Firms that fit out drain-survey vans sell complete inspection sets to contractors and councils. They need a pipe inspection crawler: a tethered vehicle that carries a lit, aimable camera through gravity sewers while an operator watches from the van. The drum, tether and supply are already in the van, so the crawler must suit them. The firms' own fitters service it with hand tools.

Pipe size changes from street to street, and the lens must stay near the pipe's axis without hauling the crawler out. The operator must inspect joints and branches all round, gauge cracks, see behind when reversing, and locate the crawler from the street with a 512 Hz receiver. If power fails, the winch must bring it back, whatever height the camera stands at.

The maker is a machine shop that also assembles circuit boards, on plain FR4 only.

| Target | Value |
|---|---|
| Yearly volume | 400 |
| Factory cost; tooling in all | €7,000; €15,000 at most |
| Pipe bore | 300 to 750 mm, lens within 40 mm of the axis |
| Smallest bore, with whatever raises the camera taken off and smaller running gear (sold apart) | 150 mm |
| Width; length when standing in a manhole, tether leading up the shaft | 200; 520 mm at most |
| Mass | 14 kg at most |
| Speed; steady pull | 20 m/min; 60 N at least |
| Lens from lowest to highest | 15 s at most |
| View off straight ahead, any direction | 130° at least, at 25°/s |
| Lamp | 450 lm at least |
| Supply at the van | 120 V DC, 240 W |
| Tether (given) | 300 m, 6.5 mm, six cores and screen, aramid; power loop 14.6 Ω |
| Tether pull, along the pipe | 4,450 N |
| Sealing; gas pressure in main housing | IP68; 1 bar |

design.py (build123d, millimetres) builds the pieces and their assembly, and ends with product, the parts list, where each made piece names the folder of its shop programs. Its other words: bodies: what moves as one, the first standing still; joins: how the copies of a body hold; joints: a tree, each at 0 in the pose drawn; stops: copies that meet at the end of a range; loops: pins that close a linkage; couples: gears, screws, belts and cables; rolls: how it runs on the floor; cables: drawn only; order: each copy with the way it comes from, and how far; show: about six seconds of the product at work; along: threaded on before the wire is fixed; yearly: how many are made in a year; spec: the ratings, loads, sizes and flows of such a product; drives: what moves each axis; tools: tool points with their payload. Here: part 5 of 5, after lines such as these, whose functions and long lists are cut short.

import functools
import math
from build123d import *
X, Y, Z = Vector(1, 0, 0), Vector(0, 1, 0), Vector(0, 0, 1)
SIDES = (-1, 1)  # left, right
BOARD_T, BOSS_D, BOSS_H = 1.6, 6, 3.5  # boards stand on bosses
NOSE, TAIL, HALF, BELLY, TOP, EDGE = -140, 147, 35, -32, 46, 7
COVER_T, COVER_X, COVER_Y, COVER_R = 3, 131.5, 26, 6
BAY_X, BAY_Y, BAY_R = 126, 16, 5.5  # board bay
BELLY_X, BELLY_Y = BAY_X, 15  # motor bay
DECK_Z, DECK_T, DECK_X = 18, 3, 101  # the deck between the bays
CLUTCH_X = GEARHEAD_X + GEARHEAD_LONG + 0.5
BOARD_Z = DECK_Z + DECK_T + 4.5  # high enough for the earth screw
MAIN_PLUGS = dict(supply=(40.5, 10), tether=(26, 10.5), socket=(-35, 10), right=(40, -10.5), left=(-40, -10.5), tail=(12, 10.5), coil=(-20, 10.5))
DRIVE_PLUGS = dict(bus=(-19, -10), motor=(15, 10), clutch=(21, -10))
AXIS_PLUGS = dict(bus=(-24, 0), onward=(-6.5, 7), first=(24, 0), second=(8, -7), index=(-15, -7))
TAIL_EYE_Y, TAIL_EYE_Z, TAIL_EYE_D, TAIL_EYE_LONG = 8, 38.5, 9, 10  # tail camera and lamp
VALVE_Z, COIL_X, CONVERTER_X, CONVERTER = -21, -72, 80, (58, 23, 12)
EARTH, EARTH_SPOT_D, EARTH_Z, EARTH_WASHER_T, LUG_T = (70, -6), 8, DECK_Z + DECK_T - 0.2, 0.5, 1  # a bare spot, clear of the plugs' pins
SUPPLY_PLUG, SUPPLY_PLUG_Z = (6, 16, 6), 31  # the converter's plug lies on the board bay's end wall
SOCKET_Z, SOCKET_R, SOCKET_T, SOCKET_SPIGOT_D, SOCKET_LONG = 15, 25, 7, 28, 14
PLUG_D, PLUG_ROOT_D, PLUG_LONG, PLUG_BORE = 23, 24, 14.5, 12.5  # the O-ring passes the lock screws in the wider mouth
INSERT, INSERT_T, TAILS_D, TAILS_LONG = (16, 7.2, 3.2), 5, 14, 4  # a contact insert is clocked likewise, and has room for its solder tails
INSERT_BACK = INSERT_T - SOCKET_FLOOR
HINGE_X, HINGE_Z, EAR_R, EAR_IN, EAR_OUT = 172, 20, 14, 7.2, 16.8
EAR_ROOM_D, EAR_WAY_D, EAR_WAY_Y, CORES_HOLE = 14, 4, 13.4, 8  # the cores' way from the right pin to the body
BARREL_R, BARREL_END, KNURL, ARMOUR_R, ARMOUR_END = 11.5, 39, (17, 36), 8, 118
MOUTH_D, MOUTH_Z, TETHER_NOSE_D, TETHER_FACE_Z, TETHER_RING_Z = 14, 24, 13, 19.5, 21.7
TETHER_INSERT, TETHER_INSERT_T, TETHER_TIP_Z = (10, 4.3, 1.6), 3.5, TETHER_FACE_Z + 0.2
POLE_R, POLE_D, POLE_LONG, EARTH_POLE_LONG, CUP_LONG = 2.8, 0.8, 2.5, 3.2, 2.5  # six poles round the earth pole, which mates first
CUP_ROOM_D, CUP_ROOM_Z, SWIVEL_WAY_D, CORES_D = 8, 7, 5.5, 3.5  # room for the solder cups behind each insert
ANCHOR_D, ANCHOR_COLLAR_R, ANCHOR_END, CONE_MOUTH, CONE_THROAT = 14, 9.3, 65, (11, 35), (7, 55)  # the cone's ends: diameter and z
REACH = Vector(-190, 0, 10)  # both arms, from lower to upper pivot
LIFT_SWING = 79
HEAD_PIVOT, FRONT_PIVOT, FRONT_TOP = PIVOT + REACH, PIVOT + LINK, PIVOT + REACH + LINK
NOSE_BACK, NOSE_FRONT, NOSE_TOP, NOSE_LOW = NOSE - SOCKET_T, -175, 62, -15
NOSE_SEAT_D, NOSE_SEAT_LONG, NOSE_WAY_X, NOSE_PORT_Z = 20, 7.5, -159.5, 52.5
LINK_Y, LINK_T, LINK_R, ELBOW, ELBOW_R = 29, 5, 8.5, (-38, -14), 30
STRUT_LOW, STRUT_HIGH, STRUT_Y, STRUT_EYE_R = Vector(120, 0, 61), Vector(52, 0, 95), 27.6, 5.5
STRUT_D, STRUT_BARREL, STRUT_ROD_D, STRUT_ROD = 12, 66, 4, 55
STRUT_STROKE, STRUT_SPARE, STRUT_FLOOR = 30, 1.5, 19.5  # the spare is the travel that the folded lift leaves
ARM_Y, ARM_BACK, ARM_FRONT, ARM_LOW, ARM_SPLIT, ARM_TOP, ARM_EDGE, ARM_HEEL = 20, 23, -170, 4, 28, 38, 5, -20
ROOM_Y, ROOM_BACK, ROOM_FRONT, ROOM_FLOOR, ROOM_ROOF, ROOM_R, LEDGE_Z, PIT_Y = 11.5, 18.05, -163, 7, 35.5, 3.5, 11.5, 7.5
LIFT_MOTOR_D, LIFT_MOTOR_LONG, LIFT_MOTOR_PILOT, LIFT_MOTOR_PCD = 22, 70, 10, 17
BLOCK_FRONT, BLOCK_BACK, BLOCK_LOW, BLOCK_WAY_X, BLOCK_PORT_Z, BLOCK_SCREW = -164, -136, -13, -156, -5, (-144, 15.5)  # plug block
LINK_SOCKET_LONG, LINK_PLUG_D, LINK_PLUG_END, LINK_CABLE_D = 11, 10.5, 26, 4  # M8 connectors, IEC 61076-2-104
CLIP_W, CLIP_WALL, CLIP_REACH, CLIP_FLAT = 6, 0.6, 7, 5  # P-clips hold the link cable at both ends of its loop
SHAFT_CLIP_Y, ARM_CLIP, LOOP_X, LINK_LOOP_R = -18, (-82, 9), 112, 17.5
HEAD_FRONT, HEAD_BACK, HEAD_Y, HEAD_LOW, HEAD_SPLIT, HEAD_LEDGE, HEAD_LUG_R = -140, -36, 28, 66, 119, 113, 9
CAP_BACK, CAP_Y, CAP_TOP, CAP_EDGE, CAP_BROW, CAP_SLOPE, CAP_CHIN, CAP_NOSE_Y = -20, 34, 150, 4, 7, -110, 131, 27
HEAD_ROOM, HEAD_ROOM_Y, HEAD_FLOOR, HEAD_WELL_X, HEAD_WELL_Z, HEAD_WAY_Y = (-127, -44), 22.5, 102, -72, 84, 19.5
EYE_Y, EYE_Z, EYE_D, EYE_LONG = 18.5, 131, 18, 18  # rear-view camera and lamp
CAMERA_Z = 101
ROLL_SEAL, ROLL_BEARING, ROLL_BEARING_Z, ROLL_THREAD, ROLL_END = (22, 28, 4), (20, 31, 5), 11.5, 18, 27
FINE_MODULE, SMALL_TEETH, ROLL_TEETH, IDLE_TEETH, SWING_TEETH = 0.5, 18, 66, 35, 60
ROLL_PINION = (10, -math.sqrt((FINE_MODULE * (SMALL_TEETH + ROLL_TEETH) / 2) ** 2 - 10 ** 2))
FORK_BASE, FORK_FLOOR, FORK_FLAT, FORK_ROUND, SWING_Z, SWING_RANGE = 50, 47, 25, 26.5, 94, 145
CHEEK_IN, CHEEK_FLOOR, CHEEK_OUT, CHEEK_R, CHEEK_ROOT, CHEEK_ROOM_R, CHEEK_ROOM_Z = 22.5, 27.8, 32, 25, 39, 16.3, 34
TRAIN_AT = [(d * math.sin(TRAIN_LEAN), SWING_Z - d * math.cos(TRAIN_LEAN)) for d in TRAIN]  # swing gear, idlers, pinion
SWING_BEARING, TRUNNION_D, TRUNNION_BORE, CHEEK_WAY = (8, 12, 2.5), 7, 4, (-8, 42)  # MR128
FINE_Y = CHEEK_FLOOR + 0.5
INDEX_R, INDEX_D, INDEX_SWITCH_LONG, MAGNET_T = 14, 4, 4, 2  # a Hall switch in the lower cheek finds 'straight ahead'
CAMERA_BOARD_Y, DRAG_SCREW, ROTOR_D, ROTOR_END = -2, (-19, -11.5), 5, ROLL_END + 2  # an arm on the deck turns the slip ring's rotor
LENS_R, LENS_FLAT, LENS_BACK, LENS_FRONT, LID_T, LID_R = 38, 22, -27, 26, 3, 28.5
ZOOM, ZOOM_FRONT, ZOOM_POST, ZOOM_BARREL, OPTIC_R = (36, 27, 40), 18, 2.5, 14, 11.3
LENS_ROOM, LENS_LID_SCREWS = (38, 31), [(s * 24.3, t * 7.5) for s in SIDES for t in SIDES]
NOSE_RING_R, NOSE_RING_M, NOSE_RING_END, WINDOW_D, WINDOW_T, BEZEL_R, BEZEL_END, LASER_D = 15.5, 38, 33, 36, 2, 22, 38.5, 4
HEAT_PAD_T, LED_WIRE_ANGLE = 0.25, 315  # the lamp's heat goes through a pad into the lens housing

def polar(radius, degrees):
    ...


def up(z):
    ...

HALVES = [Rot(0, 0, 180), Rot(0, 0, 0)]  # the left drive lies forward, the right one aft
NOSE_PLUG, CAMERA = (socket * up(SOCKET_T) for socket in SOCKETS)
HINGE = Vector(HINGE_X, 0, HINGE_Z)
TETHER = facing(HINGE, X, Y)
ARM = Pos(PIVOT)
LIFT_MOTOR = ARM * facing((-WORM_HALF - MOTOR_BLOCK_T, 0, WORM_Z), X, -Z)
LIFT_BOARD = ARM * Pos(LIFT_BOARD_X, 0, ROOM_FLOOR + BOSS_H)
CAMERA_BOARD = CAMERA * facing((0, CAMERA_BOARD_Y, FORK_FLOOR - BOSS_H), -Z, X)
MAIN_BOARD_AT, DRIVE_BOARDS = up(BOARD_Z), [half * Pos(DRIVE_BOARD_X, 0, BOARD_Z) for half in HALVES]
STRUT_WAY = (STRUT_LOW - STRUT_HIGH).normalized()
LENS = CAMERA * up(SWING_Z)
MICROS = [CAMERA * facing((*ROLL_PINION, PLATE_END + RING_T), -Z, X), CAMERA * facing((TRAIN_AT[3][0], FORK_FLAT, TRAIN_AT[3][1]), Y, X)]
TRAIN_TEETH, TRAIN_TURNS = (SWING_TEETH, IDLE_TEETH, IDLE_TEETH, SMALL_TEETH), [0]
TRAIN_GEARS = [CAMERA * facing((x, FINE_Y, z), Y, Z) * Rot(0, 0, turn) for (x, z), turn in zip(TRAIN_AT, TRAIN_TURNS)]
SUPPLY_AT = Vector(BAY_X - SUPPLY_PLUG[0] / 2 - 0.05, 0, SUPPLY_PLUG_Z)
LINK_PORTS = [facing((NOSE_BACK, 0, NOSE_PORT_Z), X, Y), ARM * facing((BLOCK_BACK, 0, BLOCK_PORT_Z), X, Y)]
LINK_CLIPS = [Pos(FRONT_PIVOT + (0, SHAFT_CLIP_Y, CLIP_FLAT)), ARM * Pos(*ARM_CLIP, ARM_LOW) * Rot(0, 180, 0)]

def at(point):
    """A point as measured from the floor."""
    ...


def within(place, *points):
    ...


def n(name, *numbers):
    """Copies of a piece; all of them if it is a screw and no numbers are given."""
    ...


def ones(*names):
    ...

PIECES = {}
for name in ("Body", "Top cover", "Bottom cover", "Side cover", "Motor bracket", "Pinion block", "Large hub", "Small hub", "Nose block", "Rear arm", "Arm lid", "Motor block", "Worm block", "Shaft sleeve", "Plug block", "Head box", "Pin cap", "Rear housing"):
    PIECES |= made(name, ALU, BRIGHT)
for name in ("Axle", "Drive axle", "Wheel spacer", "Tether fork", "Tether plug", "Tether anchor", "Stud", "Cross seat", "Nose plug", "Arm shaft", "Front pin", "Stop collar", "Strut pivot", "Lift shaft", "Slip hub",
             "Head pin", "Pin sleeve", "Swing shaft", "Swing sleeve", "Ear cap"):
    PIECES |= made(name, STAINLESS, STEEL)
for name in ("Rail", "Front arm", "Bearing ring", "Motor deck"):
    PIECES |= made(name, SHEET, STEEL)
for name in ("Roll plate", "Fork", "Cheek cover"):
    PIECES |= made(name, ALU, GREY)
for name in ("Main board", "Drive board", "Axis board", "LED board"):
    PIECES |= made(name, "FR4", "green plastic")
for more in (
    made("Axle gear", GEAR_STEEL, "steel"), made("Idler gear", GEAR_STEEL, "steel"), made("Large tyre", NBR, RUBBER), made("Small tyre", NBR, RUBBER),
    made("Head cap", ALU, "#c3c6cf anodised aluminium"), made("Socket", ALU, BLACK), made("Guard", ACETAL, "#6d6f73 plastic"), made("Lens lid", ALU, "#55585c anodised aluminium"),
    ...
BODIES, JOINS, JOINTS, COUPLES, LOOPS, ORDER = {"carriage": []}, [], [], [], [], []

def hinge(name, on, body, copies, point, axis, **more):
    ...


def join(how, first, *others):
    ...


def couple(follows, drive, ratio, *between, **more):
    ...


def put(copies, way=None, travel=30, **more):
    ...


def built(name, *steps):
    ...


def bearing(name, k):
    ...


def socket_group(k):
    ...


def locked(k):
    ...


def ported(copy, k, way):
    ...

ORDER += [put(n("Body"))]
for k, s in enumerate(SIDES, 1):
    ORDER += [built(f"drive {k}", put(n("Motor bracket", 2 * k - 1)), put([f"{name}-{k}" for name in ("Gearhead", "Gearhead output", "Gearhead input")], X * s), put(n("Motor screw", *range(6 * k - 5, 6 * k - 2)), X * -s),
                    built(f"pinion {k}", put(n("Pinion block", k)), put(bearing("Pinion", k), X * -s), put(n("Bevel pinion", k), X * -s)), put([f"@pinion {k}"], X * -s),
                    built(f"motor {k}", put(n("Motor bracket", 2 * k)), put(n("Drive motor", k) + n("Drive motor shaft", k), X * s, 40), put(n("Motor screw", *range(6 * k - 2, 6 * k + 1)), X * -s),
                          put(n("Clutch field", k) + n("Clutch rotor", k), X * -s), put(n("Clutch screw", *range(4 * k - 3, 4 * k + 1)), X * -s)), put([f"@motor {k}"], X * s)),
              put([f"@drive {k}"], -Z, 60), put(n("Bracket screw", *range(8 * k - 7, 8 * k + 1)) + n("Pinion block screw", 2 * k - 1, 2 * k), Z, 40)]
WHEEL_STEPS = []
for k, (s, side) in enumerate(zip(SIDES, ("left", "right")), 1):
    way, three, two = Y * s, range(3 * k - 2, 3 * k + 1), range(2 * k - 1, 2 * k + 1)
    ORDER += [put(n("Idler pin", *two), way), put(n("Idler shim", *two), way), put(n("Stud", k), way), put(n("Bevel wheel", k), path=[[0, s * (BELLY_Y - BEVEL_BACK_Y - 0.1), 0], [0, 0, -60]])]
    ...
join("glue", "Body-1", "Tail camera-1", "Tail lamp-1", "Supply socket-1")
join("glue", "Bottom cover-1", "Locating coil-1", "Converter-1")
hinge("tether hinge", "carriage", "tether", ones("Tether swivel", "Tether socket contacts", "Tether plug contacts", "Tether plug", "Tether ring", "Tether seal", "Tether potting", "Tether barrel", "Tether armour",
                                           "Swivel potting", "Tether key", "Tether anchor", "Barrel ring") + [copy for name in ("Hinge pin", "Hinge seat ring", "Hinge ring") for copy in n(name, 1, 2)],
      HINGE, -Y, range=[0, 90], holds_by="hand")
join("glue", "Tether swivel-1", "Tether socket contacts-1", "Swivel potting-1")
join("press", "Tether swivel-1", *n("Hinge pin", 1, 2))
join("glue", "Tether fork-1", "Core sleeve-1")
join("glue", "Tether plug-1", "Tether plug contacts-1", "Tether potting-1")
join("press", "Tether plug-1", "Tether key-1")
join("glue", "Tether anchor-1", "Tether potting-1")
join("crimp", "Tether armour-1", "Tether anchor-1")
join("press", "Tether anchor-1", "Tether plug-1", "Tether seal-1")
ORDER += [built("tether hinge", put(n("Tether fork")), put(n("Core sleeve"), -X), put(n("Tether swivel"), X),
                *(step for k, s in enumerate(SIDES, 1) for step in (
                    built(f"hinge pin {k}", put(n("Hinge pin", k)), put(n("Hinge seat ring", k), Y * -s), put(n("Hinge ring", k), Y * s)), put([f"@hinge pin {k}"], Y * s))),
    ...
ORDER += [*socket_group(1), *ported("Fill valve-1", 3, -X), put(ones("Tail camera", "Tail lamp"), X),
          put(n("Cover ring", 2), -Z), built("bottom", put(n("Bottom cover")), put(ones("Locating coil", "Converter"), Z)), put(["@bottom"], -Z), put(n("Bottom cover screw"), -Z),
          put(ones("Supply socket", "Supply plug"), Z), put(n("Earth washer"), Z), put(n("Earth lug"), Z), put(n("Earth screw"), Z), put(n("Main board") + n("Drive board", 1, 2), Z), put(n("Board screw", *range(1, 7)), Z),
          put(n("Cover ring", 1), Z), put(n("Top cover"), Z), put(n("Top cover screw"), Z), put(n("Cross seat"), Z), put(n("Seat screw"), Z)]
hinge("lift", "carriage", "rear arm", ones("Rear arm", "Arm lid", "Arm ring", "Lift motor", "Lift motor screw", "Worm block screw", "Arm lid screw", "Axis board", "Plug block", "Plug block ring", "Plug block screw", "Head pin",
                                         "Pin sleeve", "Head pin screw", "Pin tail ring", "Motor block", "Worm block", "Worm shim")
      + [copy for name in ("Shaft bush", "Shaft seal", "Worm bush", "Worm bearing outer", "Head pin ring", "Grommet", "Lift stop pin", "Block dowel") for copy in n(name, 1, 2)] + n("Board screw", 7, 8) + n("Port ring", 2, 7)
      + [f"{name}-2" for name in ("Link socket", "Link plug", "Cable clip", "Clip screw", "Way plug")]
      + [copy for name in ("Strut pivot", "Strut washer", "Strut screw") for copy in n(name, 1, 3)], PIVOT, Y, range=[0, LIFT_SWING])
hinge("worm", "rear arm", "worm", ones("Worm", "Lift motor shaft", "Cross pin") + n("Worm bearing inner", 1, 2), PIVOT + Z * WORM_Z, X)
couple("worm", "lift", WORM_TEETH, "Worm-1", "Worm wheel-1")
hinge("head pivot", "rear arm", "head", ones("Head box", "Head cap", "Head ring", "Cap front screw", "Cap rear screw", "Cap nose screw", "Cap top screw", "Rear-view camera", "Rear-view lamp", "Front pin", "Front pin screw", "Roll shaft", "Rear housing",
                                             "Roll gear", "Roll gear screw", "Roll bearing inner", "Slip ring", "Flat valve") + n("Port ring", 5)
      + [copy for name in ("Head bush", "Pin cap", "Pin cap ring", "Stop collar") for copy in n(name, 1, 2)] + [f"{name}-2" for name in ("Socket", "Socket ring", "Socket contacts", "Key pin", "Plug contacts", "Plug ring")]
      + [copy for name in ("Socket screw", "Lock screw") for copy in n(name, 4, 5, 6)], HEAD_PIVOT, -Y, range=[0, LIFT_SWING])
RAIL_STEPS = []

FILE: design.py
for k, (s, side) in enumerate(zip(SIDES, ("left", "right")), 1):
    way = Y * s
    hinge(f"{side} front arm", "carriage", f"{side} front arm", n("Front arm", k) + n("Arm bush", 2 * k - 1, 2 * k), FRONT_PIVOT + way * (LINK_Y + LINK_T / 2), Y, range=[0, LIFT_SWING])
    LOOPS.append({"between": [f"{side} front arm", "head"], "at": at(FRONT_TOP + way * (LINK_Y + LINK_T / 2)), "axis": list(Y)})
    hinge(f"{side} strut eye", "rear arm", f"{side} strut", n("Strut", k) + n("Strut bush", 2 * k - 1), STRUT_HIGH + way * STRUT_Y, Y, range=[-10, 5])
    BODIES[f"{side} rod"] = n("Strut rod", k) + n("Strut bush", 2 * k)
    JOINTS.append({"name": f"{side} strut", "type": "slide", "on": f"{side} strut", "moves": f"{side} rod", "at": at(STRUT_HIGH + way * STRUT_Y + STRUT_WAY * STRUT_BARREL), "axis": list(STRUT_WAY), "range": [-STRUT_SPARE, STRUT_STROKE - STRUT_SPARE]})
    LOOPS.append({"between": [f"{side} rod", "carriage"], "at": at(STRUT_LOW + way * STRUT_Y), "axis": list(Y)})
    join("press", f"Front arm-{k}", *n("Arm bush", 2 * k - 1, 2 * k))
    join("press", f"Strut-{k}", f"Strut bush-{2 * k - 1}")
    join("press", f"Strut rod-{k}", f"Strut bush-{2 * k}")
    join("press", "Rear arm-1", f"Shaft bush-{k}", f"Shaft seal-{k}", f"Grommet-{k}", f"Lift stop pin-{k}")
    join("press", ("Motor block-1", "Worm block-1")[k - 1], f"Worm bush-{k}")
    join("press", "Head box-1", f"Head bush-{k}", f"Pin cap-{k}")
    RAIL_STEPS += [built(f"pin cap {k}", put(n("Pin cap", k)), put(n("Pin cap ring", k), -way)), put([f"@pin cap {k}"], way),
                   built(f"front arm {k}", put(n("Front arm", k)), put(n("Arm bush", 2 * k - 1), way), put(n("Arm bush", 2 * k), -way)), put([f"@front arm {k}"], way),
                   put(n("Stop collar", k), way), put(n("Front pin screw", k), way), *([put(["@arm shaft"], path=[[0, 7, 0], [0, 0, -60]])] if s < 0 else []),
                   put(n("Lift stop pin", k), way), put(n("Sleeve key", k), -X, 8), put(n("Shaft sleeve", k), way), put(n("Strut pivot", 2 * k - 1), way),
                   built(f"strut {k}", put(n("Strut", k) + n("Strut rod", k)), put(n("Strut bush", 2 * k - 1, 2 * k), way)),
                   built(f"rail {k}", put(n("Rail", k)), put(n("Strut pivot", 2 * k), -way), put([f"@strut {k}"], -way), put(n("Strut washer", 2 * k), -way), put(n("Strut screw", 2 * k), -way)),
                   put([f"@rail {k}"], way), *([put(["@nose"], Y, 90)] if s < 0 else []), put(n("Wide washer", 6 + k) + n("Strut washer", 2 * k - 1), way),
                   put(n("Lift shaft screw", k) + n("Arm shaft screw", k) + n("Nose screw", 2 * k - 1, 2 * k) + n("Strut screw", 2 * k - 1), way)]
join("press", "Cross pin-1", "Lift motor shaft-1")
join("press", "Tolerance ring-1", "Slip hub-1", "Worm wheel-1")
join("press", "Rear arm-1", *n("Block dowel", 1, 2))
join("glue", "Head box-1", "Front pin-1")
join("press", "Nose block-1", "Nose plug-1")
join("glue", "Nose plug-1", "Plug contacts-1")
join("glue", "Head cap-1", "Rear-view camera-1", "Rear-view lamp-1")
# Leads are threaded with their contacts crimped on, and get their plug housings afterwards; arm and head are shut once the head lead lies in the pin.
# Both head bushes are pressed in before that lead is threaded. The plug block hangs on its lead while the lid is screwed down.
# The nose lead is drawn out through the nose plug and soldered to the insert before this is seated.
ORDER += [built("lift",
                put(n("Rear arm")), put(n("Grommet", 1), -Z), put(n("Grommet", 2), path=[[5, 0, 0], [0, 0, 30]]), *ported("Way plug-2", 7, -X), put(n("Block dowel", 1, 2), Z),
                built("worm wheel", put(n("Slip hub")), put(n("Tolerance ring"), Y), put(n("Worm wheel"), Y)), put(["@worm wheel"], Z, 50),
                built("lift shaft", put(n("Lift shaft")), put(n("Lift key"), -X)), put(["@lift shaft"], Y, 70),
                *(put(n(name, k), Y * s, 35) for name in ("Shaft bush", "Shaft seal") for k, s in enumerate(SIDES, 1)),
                built("worm drive", put(n("Motor block")), put(n("Worm bush", 1), X), put(ones("Lift motor", "Lift motor shaft"), -X, 50), put(n("Lift motor screw"), X, 50), put(n("Worm shim"), X, 45), put(bearing("Worm", 1), X, 45),
                      put(n("Worm"), X, 40), put(n("Cross pin"), Y), put(bearing("Worm", 2), X), built("worm block", put(n("Worm block")), put(n("Worm bush", 2), X)), put(["@worm block"], X)),
                put(["@worm drive"], Z), put(n("Worm block screw"), Z, 40), put(n("Axis board"), Z), put(n("Board screw", 7, 8), Z), put(n("Arm ring"), Z),
                built("head", put(n("Head box")), put(n("Front pin"), Y, 70), *socket_group(2), *ported("Flat valve-1", 5, -Z)), put(["@head"], -X, 50),
                built("head pin", put(n("Head pin")), put(n("Pin tail ring"), -Y), put(n("Head pin ring", 1), Y), put(n("Head pin ring", 2), Y)), put(["@head pin"], Y, 50),
                put(n("Pin sleeve"), -Y), put(n("Head pin screw"), -Y), *(put(n("Head bush", k), Y * s) for k, s in enumerate(SIDES, 1)),
                built("plug block", put(n("Plug block")), put(n("Plug block ring"), Z), *ported("Link socket-2", 2, X)),
                put(n("Arm lid"), path=[[0, 0, 1], [13, 0, 0], [0, 0, 50]]), put(n("Arm lid screw"), -Z, 60), put(["@plug block"], -Z), put(n("Plug block screw"), -Z), put(n("Head ring"), Z),
                built("cap", put(n("Head cap")), put(ones("Rear-view camera", "Rear-view lamp"), X)), put(["@cap"], Z), put(ones("Cap front screw", "Cap rear screw", "Cap nose screw", "Cap top screw"), Z, 40),
                built("nose plug", put(n("Nose plug")), put(n("Nose plug ring"), -X), put(n("Plug ring", 1), X)),
                built("nose", put(n("Nose block")), *ported("Link socket-1", 1, X), put(["@nose plug"], X), put(n("Plug contacts", 1), X), *ported("Way plug-1", 4, -Z)),
                put(n("Link plug", 2), X), put(n("Cable clip", 2), -Z), put(n("Clip screw", 2), -Z), built("arm shaft", put(n("Arm shaft")), put(n("Cable clip", 1), Z), put(n("Clip screw", 1), Z)),
                *RAIL_STEPS, put(n("Link plug", 1), path=[[10, 0, 0], [0, 0, -80]])),
          put(["@lift"], path=[[-PLUG_LONG - 0.5, 0, 0], [0, 0, 120]]), *locked(1), *(put(n("Stud screw", k) + n("Mount screw", k), Y * s) for k, s in enumerate(SIDES, 1))]

# The camera.
hinge("camera roll", "head", "fork", ones("Fork", "Roll plate", "Roll plate ring", "Roll plate screw", "Roll seal", "Roll bearing outer", "Bearing ring", "Ring screw", "Motor deck", "Deck screw", "Slip ring rotor", "Slip ring arm", "Drag screw",
                                         "Camera motor screw", "Cheek cover screw", "Cheek screw", "Index switch") + n("Flat valve", 2) + n("Port ring", 6)
      + [copy for name in ("Camera motor", "Swing idler pin", "Cheek ring", "Cheek cover", "Guard", "Swing bearing outer") for copy in n(name, 1, 2)] + n("Axis board", 2) + n("Board screw", 9, 10),
      (CAMERA * up(ROLL_BEARING_Z + ROLL_BEARING[2] / 2)).position, -X)
hinge("roll pinion", "fork", "roll pinion", ones("Pinion", "Camera motor shaft"), MICROS[0].position, -X)
couple("roll pinion", "camera roll", ROLL_TEETH / SMALL_TEETH, "Pinion-1", "Roll gear-1")
hinge("camera swing", "fork", "lens housing", ones("Lens housing", "Lens lid", "Lens ring", "Lens lid screw", "Zoom block", "Zoom screw", "LED board", "Window ring", "Window", "Bezel", "Swing shaft", "Swing sleeve", "Swing gear", "Stop pin",
                                                   "Light seal", "Index magnet", "Heat pad")
      + [copy for name in ("Laser", "Trunnion ring", "Swing ring", "Swing bearing inner") for copy in n(name, 1, 2)], LENS.position, Z, range=[-SWING_RANGE, SWING_RANGE])
train = [("camera swing", ["Swing gear-1"]), ("first swing idler", ["Swing idler-1"]), ("second swing idler", ["Swing idler-2"]), ("swing pinion", ["Pinion-2", "Camera motor shaft-2"])]
for k in (1, 2, 3):
    hinge(train[k][0], "fork", *train[k], TRAIN_GEARS[k].position, Z)
    couple(train[k][0], train[k - 1][0], -TRAIN_TEETH[k - 1] / TRAIN_TEETH[k], train[k][1][0], train[k - 1][1][0])
for k, pivot in enumerate(("Swing sleeve-1", "Swing shaft-1"), 1):
    join("press", pivot, "Lens housing-1", f"Swing bearing inner-{k}")
    join("press", "Fork-1", f"Swing bearing outer-{k}", f"Swing idler pin-{k}")
    join("glue", f"Pinion-{k}", f"Camera motor shaft-{k}")
    join("glue", "Lens housing-1", f"Laser-{k}")
join("press", "Swing gear-1", "Swing shaft-1", "Stop pin-1")
join("press", "Roll shaft-1", "Rear housing-1", "Roll bearing inner-1")
join("glue", "Roll shaft-1", "Slip ring-1", "Plug contacts-2")
join("press", "Roll plate-1", "Roll seal-1", "Roll bearing outer-1")
join("glue", "Slip ring arm-1", "Slip ring rotor-1")
join("glue", "Fork-1", "Index switch-1")
join("glue", "Lens housing-1", "Index magnet-1")
join("glue", "Zoom block-1", "Light seal-1")
# The swing lead is led out through the trunnion's hole before the lens lid goes on, and the swing sleeve is slid over it.
# Slip ring and insert are wired together on the bench, and go into the roll shaft one after the other.
ORDER += [built("camera",
                put(n("Fork")), put(n("Camera motor", 2) + n("Camera motor shaft", 2), path=[[0, 0, -7], [45, 0, 0]]), put(n("Camera motor screw", 3, 4), Z), put(n("Axis board", 2), X, 45), put(n("Board screw", 9, 10), X, 45),
                put(n("Index switch"), -Z), *ported("Flat valve-2", 6, -Y),
                built("lens", put(n("Lens housing")), put(n("Zoom block"), X, 70), put(n("Laser", 1, 2), -X), put(n("Heat pad"), -X), put(n("LED board"), -X), put(n("Zoom screw"), -X), put(n("Light seal"), -X), put(n("Window ring"), -X),
                      put(n("Window"), -X), put(n("Bezel"), -X), put(n("Index magnet"), -Z), put(n("Lens ring"), X), put(n("Lens lid"), X), put(n("Lens lid screw"), X)),
                put(["@lens"], -X, 70),
                *(step for k, (s, pivot) in enumerate(zip(SIDES, ("Swing sleeve", "Swing shaft")), 1) for step in (
                    built(pivot, put(n(pivot)), put(bearing("Swing", k), Z * -s), put(n("Swing ring", k), Z * -s), put(n("Trunnion ring", k), Z * -s)), put([f"@{pivot}"], Z * s))),
                built("swing gear", put(n("Swing gear")), put(n("Stop pin"), Z)), put(["@swing gear"], Z), put(n("Swing idler pin", 1, 2), Z), put(n("Swing idler", 1), Z), put(n("Swing idler", 2), Z), put(n("Pinion", 2), Z),
                *(put(copies, Z * s) for k, s in enumerate(SIDES, 1) for copies in (n("Cheek ring", k), n("Cheek cover", k), n("Cheek cover screw", 2 * k - 1, 2 * k), n("Guard", k), n("Cheek screw", *range(6 * k - 5, 6 * k + 1)))),
                built("roll unit", put(n("Roll shaft")), put(n("Rear housing"), -X, 40), put(ones("Slip ring", "Slip ring rotor"), X, 45), put(n("Plug contacts", 2), X), put(n("Plug ring", 2), X),
                      built("roll plate", put(n("Roll plate")), put(n("Roll seal"), X), put(bearing("Roll", 1), -X), put(n("Bearing ring"), -X), put(n("Ring screw"), -X), put(n("Roll plate ring"), -X)),
                      put(["@roll plate"], -X), put(n("Roll gear"), -X), put(n("Roll gear screw"), Z, 35),
                      built("roll drive", put(n("Motor deck")), put(ones("Camera motor", "Camera motor shaft"), -X), put(n("Camera motor screw", 1, 2), X), put(n("Pinion"), X)),
                      put(["@roll drive"], -X), put(n("Deck screw"), -X), put(n("Slip ring arm"), -X), put(n("Drag screw"), -X)),
                put(["@roll unit"], X), put(n("Roll plate screw"), X)),
          put(["@camera"], -X), *locked(2), *WHEEL_STEPS,
          # Armour, barrel, seal, anchor and plug are slid back on the tether while its cores and screen are soldered to the insert; the resin comes last.
          built("tether", put(n("Tether anchor")), put(n("Tether seal"), X), built("plug", put(n("Tether plug")), put(n("Tether key"), Z), put(n("Tether plug contacts"), -X)), put(["@plug"], -X),
                put(n("Tether potting"), in_place="poured"), put(n("Tether ring"), -X), put(n("Tether barrel"), X, 55), put(n("Tether armour"), X)), put(["@tether"], X)]


def cable(d, finish, *legs):
    """A cable through legs (body, corners); it rounds each corner by a little over three diameters."""
    stops = [(body, Vector(point)) for body, points in legs for point in points]
    ways = [(b[1] - a[1]).normalized() for a, b in zip(stops, stops[1:])]
    through = [(*stops[0], ways[0])]
    for (body, point), come, go in zip(stops[1:], ways, ways[1:]):
        half, radius = math.radians(come.get_angle(go)) / 2, 3.2 * d
        if half < 0.01:
            through.append((body, point, go))
            continue
        middle = point + (go - come).normalized() * radius * (1 / math.cos(half) - 1)
        through += [(body, point - come * radius * math.tan(half), come), *([(body, middle, (come + go).normalized())] if half > 0.4 else []), (body, point + go * radius * math.tan(half), go)]
    through.append((*stops[-1], ways[-1]))
    return {"d": d, "finish": finish, "through": [[body, at(point), [round(v, 3) for v in way]] for body, point, way in through]}


def lead(d, *legs):
    """A lead of two bundles of cores, out and back, side by side."""
    return [cable(d, finish, *((body, [Vector(point) + Vector(1, 1, 1) * 0.4 * d * s for point in points]) for body, points in legs)) for s, finish in zip(SIDES, (WIRE, "black plastic"))]


def shifted(points, by):
    return [Vector(point) + by for point in points]


def core(finish, across, high, *onward):
    """One of the seven cores from the tether's insert, through the right hinge pin and the ear, and on in the board bay."""
    by = Vector(across, across, high)
    return cable(1, finish, ("tether", shifted([HINGE + X * (TETHER_FACE_Z - TETHER_INSERT_T - CUP_LONG - across), HINGE], by)),
                 ("carriage", shifted([HINGE + Y * EAR_WAY_Y, (BAY_X + 6, EAR_WAY_Y, HINGE_Z)], by) + list(onward)))


def service_loop(x, y, z):
    """Corners of a converter's lead: a loop ahead of it, then back along its side and up past the motor. The bottom cover can be lifted off by 100 with it."""
    front = CONVERTER_X - CONVERTER[0] / 2
    return [(front, y, z), (front - 25, y, z), (front - 25, -GAP_Y, z), (x, -GAP_Y, z)]


def nose_coil():
    """Corners of the nose lead's two turns in the nose plug; drawn out, they give the length to solder the insert on."""
    start, end, quarters = INSERT_T - PLUG_LONG, NOSE_BACK - NOSE_WAY_X, 8
    return within(NOSE_PLUG, *((*polar(NOSE_COIL_R, 90 * (k + 1)), start + (end - start) * k / quarters) for k in range(quarters + 1)))


def link_cable():
    """Between its two clips it forms one loop of 120, under the arm and behind the arm shaft; raising the lift opens the loop and needs no more length."""
    (shaft_in, shaft_out), (arm_in, arm_out) = (within(clip, *((s * CLIP_W / 2, 0, LINK_CABLE_D / 2 + CLIP_WALL) for s in SIDES)) for clip in LINK_CLIPS)
    nose, block = ((port * up(LINK_PLUG_END)).position for port in LINK_PORTS)
    apex = Vector(LOOP_X, SHAFT_CLIP_Y + LINK_LOOP_R, (shaft_out.Z + arm_in.Z) / 2)
    fixed = cable(LINK_CABLE_D, JACKET, ("carriage", [nose, nose + X * 20, (20, SHAFT_CLIP_Y, nose.Z), shaft_in - X * 10, (LOOP_X - LINK_LOOP_R, SHAFT_CLIP_Y, shaft_out.Z)]))
    moving = cable(LINK_CABLE_D, JACKET, ("rear arm", [(LOOP_X - LINK_LOOP_R - 2, apex.Y + LINK_LOOP_R, arm_in.Z), (LOOP_X - LINK_LOOP_R - 7, apex.Y + LINK_LOOP_R, arm_in.Z), arm_in + X * 4, arm_out - X * 4, block + X * 4, block]))
    return fixed | {"through": [*fixed["through"], ["carriage", at(apex), list(Y)], *moving["through"]]}


def plugged(place, spot, rise):
    """A lead's end on a board, and the corner above it."""
    return within(place, (*spot, BOARD_T), (*spot, BOARD_T + rise))


# Supply: 120 V DC, 2 A from the surface, of which 300 m of tether (14.6 ohms) leave 91 V, 182 W; the stop button there cuts it, and both clutches then open.
#   Seven poles cross the tether's plug: two for power, a CAN pair, a balanced video pair, and the screen on the leading earth pole. All cores are insulated for 300 V.
#   The power cores go by the supply plug to the fused converter; the pairs go to fuses and clamps on the main board.
#   The earth core ends on the lug, which earths the body, by the supply plug the converter's case, and the main board's ground.
#   At the surface the screen is earthed and is the signals' reference; a monitor there cuts the supply when 10 mA leak to it.
# 36 V rail, 5.5 A from the converter; all loads at their peak take 4.6 A, 166 W: each drive board (three-phase driver limited to 1.7 A, clutch switch 0.1 A)
#   by a 2 A fuse and its bus lead; from there the motor lead (phases and Hall sensors) and the clutch lead. The 12 V converter takes 1 A by a 2 A fuse.
# 12 V rail, 3 A from the main board's converter; all loads take 2.5 A: locating coil, tail camera and lamp by their leads; by a 2.5 A resettable fuse the front socket,
#   nose lead, link cable and block lead to the lift board (bridge 1 A; motor and encoder by the lift motor lead); head lead to the head socket, which feeds the
#   rear-view camera and lamp; slip ring to the camera board (two bridges; motors, encoders and index switch by their leads); swing lead to the zoom
#   block, which feeds both lasers and the LED ring's current driver (0.4 A), and dims it.
# 3.3 V, 0.1 A from a step-down converter on each board: controller, CAN, sensors and encoders. A watchdog halts each drive when CAN falls silent.
WIRE, JACKET, EARTH_WIRE = "red plastic", "black rubber", "#7fa832 plastic"
GAP_Y, CHEEK_Y, LOOP_R = BELLY_Y - 1.7, -(FINE_Y + CHEEK_OUT) / 2, 11  # leads pass each motor in the gap at its side
SUPPLY_IN, SUPPLY_OUT = (SUPPLY_AT + Y * s * SUPPLY_PLUG[1] / 2 for s in (1, -1))
CONVERTER_LOW, TETHER_PLUG_AT = BELLY + COVER_T + 2, plugged(MAIN_BOARD_AT, MAIN_PLUGS["tether"], 13)[::-1]
LUG_END = Vector(EARTH[0] + 8, EARTH[1], EARTH_Z + EARTH_WASHER_T + LUG_T / 2)
NOSE_COIL_R, SPARE_X, SPARE_Y = 4.8, 28, 10  # corners of the spare lead in the nose plug and in the fork
BESIDE_ZOOM, BEFORE_ZOOM = -(ZOOM[1] + LENS_ROOM[1]) / 4, ZOOM_FRONT - ZOOM_POST / 2
CABLES = [
    cable(6.5, "#d8d2c4 plastic", ("tether", within(TETHER, (0, 0, CONE_THROAT[1] - 1), (0, 0, ARMOUR_END + 50)))),
    cable(CORES_D, WIRE, ("tether", within(TETHER, (0, 0, TETHER_TIP_Z + TETHER_INSERT_T + CUP_LONG), (0, 0, CONE_THROAT[1] - 1)))),
    *(core(finish, s * 0.55, 1, *shifted([(SUPPLY_IN.X - 0.8, EAR_WAY_Y - 0.6, HINGE_Z + 1), SUPPLY_IN + (-0.8, 4.5, 0), SUPPLY_IN - X * 0.8], Vector(s * 0.7, 0, 0))) for s, finish in zip(SIDES, (WIRE, JACKET))),
    *(core("white plastic", across, high, *shifted([(BAY_X - 9, EAR_WAY_Y, HINGE_Z), (DECK_X + 5, EAR_WAY_Y, TOP - 6), *TETHER_PLUG_AT], Vector(0, across, high)))
      for across, high in ((0, 0), (1.1, 0), (-1.1, 0), (0.55, -1))),
    core(EARTH_WIRE, -0.55, -1, (BAY_X - 6, EAR_WAY_Y - 2, HINGE_Z - 1), (BAY_X - 9, 0, HINGE_Z), (DECK_X + 4, EARTH[1], LUG_END.Z + 0.3), LUG_END + X * 4 + Z * 0.3, LUG_END),
    cable(1, EARTH_WIRE, ("carriage", [LUG_END, LUG_END + (6, 1.1, 0.3), (DECK_X + 9, EARTH[1] + 1.1, LUG_END.Z + 0.3), (DECK_X + 9, 0, TOP - 5), *shifted(TETHER_PLUG_AT, X * 4)])),
    cable(1, EARTH_WIRE, ("carriage", [LUG_END, LUG_END + (6, -1.1, 0.3), (DECK_X + 12, EARTH[1] - 1.1, LUG_END.Z + 0.3), SUPPLY_IN + (-6.5, 3.5, 1.6), SUPPLY_IN + (0, 3.5, 1.6), SUPPLY_IN + Z * 1.6])),
    *(cable(1.2, finish, ("carriage", [*service_loop(BAY_X - 8 - 1.4 * k, 3, CONVERTER_LOW + 1.4 * k), (BAY_X - 8 - 1.4 * k, -GAP_Y, DECK_Z - 3), SUPPLY_OUT + (1.4 - 1.4 * k, -4.5, 0), SUPPLY_OUT + X * (1.4 - 1.4 * k)]))
      for k, finish in enumerate((WIRE, JACKET, EARTH_WIRE))),
    *(cable(1.6, finish, ("carriage", [*service_loop(BAY_X - 12.6 - 1.8 * k, 3, CONVERTER_LOW + 5 + 1.8 * k), (BAY_X - 12.6 - 1.8 * k, -GAP_Y, TOP - 7 - 1.8 * k),
                                       *plugged(MAIN_BOARD_AT * Pos(3 * k, 0, 0), MAIN_PLUGS["supply"], 12 - 1.8 * k)[::-1]])) for k, finish in enumerate((WIRE, JACKET))),
    cable(3, JACKET, ("carriage", [(NOSE + INSERT_BACK, 0, SOCKET_Z + 3), (-DECK_X - 13, 0, SOCKET_Z + 3), (-DECK_X - 13, 0, TOP - 6), *plugged(MAIN_BOARD_AT, MAIN_PLUGS["socket"], 13)[::-1]])),
    *lead(1, ("carriage", [(COIL_X + 30, 0, BELLY + 9), (COIL_X + 50, 0, BELLY + 9), (COIL_X + 50, GAP_Y, BELLY + 9), (COIL_X - 45, GAP_Y, BELLY + 9), (COIL_X - 45, GAP_Y, TOP - 9),
                           *plugged(MAIN_BOARD_AT, MAIN_PLUGS["coil"], 11)[::-1]])),
    *(run for s in SIDES for run in lead(1.3, ("carriage", [(TAIL - TAIL_EYE_LONG, s * TAIL_EYE_Y, TAIL_EYE_Z), (DECK_X, s * TAIL_EYE_Y, TAIL_EYE_Z), *plugged(MAIN_BOARD_AT, MAIN_PLUGS["tail"], 12)[::-1]]))),
    *(run for side, half, place in zip(("left", "right"), HALVES, DRIVE_BOARDS) for run in (
        cable(2.5, JACKET, ("carriage", plugged(MAIN_BOARD_AT, MAIN_PLUGS[side], 11) + plugged(place, DRIVE_PLUGS["bus"], 11)[::-1])),
        cable(3, JACKET, ("carriage", plugged(place, DRIVE_PLUGS["motor"], 11) + within(half, (DECK_X + 12, 7, BOARD_Z + 12.6), (DECK_X + 12, 7, 11.8)))),
        *lead(1, ("carriage", plugged(place, DRIVE_PLUGS["clutch"], 8) + within(half, (DECK_X + 7, -GAP_Y, BOARD_Z + 9.6), (DECK_X + 7, -GAP_Y, DECK_Z - 1.7),
                                                                                       (CLUTCH_X + 10, -GAP_Y, DECK_Z - 1.7), (CLUTCH_X + 10, -7, 8.5)))))),
    *lead(1.3, ("carriage", [*nose_coil(), (NOSE_WAY_X, 0, NOSE_PORT_Z), (NOSE_BACK, 0, NOSE_PORT_Z)])),
    link_cable(),
    *lead(1.3, ("rear arm", within(ARM, (BLOCK_BACK, 0, BLOCK_PORT_Z), (BLOCK_WAY_X, 0, BLOCK_PORT_Z), (BLOCK_WAY_X, 0, ROOM_FLOOR + BOSS_H + BOARD_T + 11)) + plugged(LIFT_BOARD, AXIS_PLUGS["bus"], 11)[::-1])),
    *lead(1.3, ("rear arm", plugged(LIFT_BOARD, AXIS_PLUGS["first"], 10.4) + [(LIFT_MOTOR * up(-LIFT_MOTOR_LONG)).position])),
    *lead(1.3, ("rear arm", plugged(LIFT_BOARD, AXIS_PLUGS["onward"], 12) + within(ARM, (ROOM_FRONT + 14, 5, ARM_SPLIT - 4), (ROOM_FRONT + 4, 0, REACH.Z)) + [HEAD_PIVOT]),
          ("head", [HEAD_PIVOT + Y * HEAD_WAY_Y, (HEAD_PIVOT.X, HEAD_WAY_Y, HEAD_FLOOR + 8), (HEAD_ROOM[0] + 15, 0, CAMERA_Z + 3), (HEAD_FRONT + INSERT_BACK, 0, CAMERA_Z + 3)])),
    *(run for s in SIDES for run in lead(1.3, ("head", [(HEAD_FRONT + INSERT_BACK, 0, CAMERA_Z + 3), (CAP_SLOPE + 5, s * 3, CAMERA_Z + 3), (HEAD_WELL_X, s * EYE_Y, EYE_Z), (CAP_BACK - EYE_LONG, s * EYE_Y, EYE_Z)]))),
    *lead(1.3, ("head", within(CAMERA, (0, 0, INSERT_T - PLUG_LONG), (0, 0, ROLL_END - 20)))),
    # The leads of slip ring and roll motor each make a loop in the fork, so that they are plugged in with the roll unit 70 away.
    *lead(1.2, ("fork", within(CAMERA, (0, 0, ROTOR_END)) + within(CAMERA * up(ROTOR_END + 4.5), (0, 0), (SPARE_X, -SPARE_Y), (SPARE_X, SPARE_Y), (-SPARE_X, SPARE_Y))
                + plugged(CAMERA_BOARD, AXIS_PLUGS["bus"], 8.4)[::-1])),
    *lead(0.8, ("fork", plugged(CAMERA_BOARD, AXIS_PLUGS["first"], 9.9) + within(CAMERA, (10, 9, 32), (-23, 15, 32), (-23, 17, TRAIN_AT[3][1]), (TRAIN_AT[3][0] - 24, 17, TRAIN_AT[3][1])))),
    *lead(0.8, ("fork", plugged(CAMERA_BOARD, AXIS_PLUGS["second"], 6.9) + within(CAMERA, (SPARE_X, SPARE_Y, 35), (SPARE_X, -SPARE_Y, 35), (-20, -9, 33), (-20, ROLL_PINION[1], 33), (ROLL_PINION[0] - 24, ROLL_PINION[1], 33)))),
    # The index switch's own cable has three cores: 3.3 V, ground and signal.
    cable(1, JACKET, ("fork", plugged(CAMERA_BOARD, AXIS_PLUGS["index"], 5.9) + within(CAMERA, (CHEEK_WAY[0] + 1.7, 8 - FORK_FLAT, CHEEK_WAY[1] - 0.5), (CHEEK_WAY[0] + 1.7, CHEEK_Y, CHEEK_WAY[1] - 0.5),
                                                                                       (0, CHEEK_Y, SWING_Z - INDEX_R), (0, -CHEEK_FLOOR, SWING_Z - INDEX_R)))),
    # The swing lead loops round the axis in the lower cheek, and winds and unwinds there.
    *lead(1, ("fork", plugged(CAMERA_BOARD, AXIS_PLUGS["onward"], 5.9) + within(CAMERA, (CHEEK_WAY[0], 6 - FORK_FLAT, CHEEK_WAY[1]), (CHEEK_WAY[0], CHEEK_Y, CHEEK_WAY[1]), (-LOOP_R, CHEEK_Y, SWING_Z + LOOP_R),
                                                                                (LOOP_R, CHEEK_Y, SWING_Z + LOOP_R), (LOOP_R, CHEEK_Y, SWING_Z), (0, CHEEK_Y, SWING_Z))),
          ("lens housing", within(LENS, (0, -ZOOM[1] / 2, 0)))),
    *(run for x, y, end in ((*polar(OPTIC_R, LED_WIRE_ANGLE), LENS_FRONT + HEAT_PAD_T), *((s * OPTIC_R, 0, ZOOM_FRONT + 2) for s in SIDES))
      for run in lead(0.6, ("lens housing", within(LENS, (0, BESIDE_ZOOM, 0), (x, BESIDE_ZOOM, BEFORE_ZOOM), (x, y, BEFORE_ZOOM), (x, y, end))))),
]

product = {
    "name": "Sewer inspection crawler with camera lift",
    "yearly": 400,
    "pieces": PIECES,
    "bodies": BODIES,
    "joins": JOINS,
    "joints": JOINTS,
    "stops": [{"joint": "tether hinge", "at": end, "between": ["Tether swivel-1", "Tether fork-1"]} for end in (0, 90)]
             + [{"joint": "camera swing", "at": s * SWING_RANGE, "between": ["Stop pin-1", "Fork-1"]} for s in SIDES]
             + [{"joint": "lift", "at": 0, "between": ["Stop collar-1", "Rail-1"]}, {"joint": "lift", "at": LIFT_SWING, "between": ["Lift stop pin-1", "Shaft sleeve-1"]}],
    "loops": LOOPS,
    "couples": COUPLES,
    "rolls": {"along": [-1, 0, 0], "wheels": [[name, f"Large tyre-{k}"] for k, name in enumerate(("left drive", "left rear wheel", "right drive", "right rear wheel"), 1)]},
    "drives": [
        *({"joint": f"{side} drive", "by": [f"Drive motor-{k}", f"Drive motor shaft-{k}"], "rated": 3, "peak": 6, "speed": 324} for k, side in enumerate(("left", "right"), 1)),  # 60 mNm (0.85 A) at 3780 rpm through 70:1
        {"joint": "lift", "by": ["Lift motor-1", "Lift motor shaft-1"], "rated": 7, "peak": 12, "speed": 6.5},  # 10 mNm at 2700 rpm through 2496:1; the worm locks itself, and its wheel slips at 14 Nm
        {"joint": "camera roll", "by": ["Camera motor-1", "Camera motor shaft-1"], "rated": 0.5, "peak": 0.85, "speed": 30},  # 0.15 Nm through 66:18; the slip clutch sets the peak
        {"joint": "camera swing", "by": ["Camera motor-2", "Camera motor shaft-2"], "rated": 0.42, "peak": 0.7, "speed": 30},  # 0.15 Nm through 60:18
    ],
    "tools": [{"on": "Window-1", "at": at((LENS * up(NOSE_RING_END + WINDOW_T)).position), "payload_kg": 0}],  # the camera and the rear-view cap are the lift's whole load
    "cables": CABLES,
    "order": ORDER,
    "show": [{"move": {"roll": 250}, "seconds": 1.5}, {"move": {"lift": LIFT_SWING}, "seconds": 1.5}, {"light": True, "move": {"camera swing": 90}, "seconds": 1},
             {"move": {"camera roll": 360}, "seconds": 2}, {"move": {"camera swing": 0, "lift": 0}, "seconds": 1.5}],
    "spec": {"grams": 12500,  # an estimate: 6 kg of carriage, 1.5 of camera, and lift and wheels
             "volts": 120, "watts": 240, "ip": 68,
             "loads": [{"on": "Tether anchor-1", "newtons": 4450, "way": [1, 0, 0]}, {"in": "Body-1", "bar": 1}]},
}
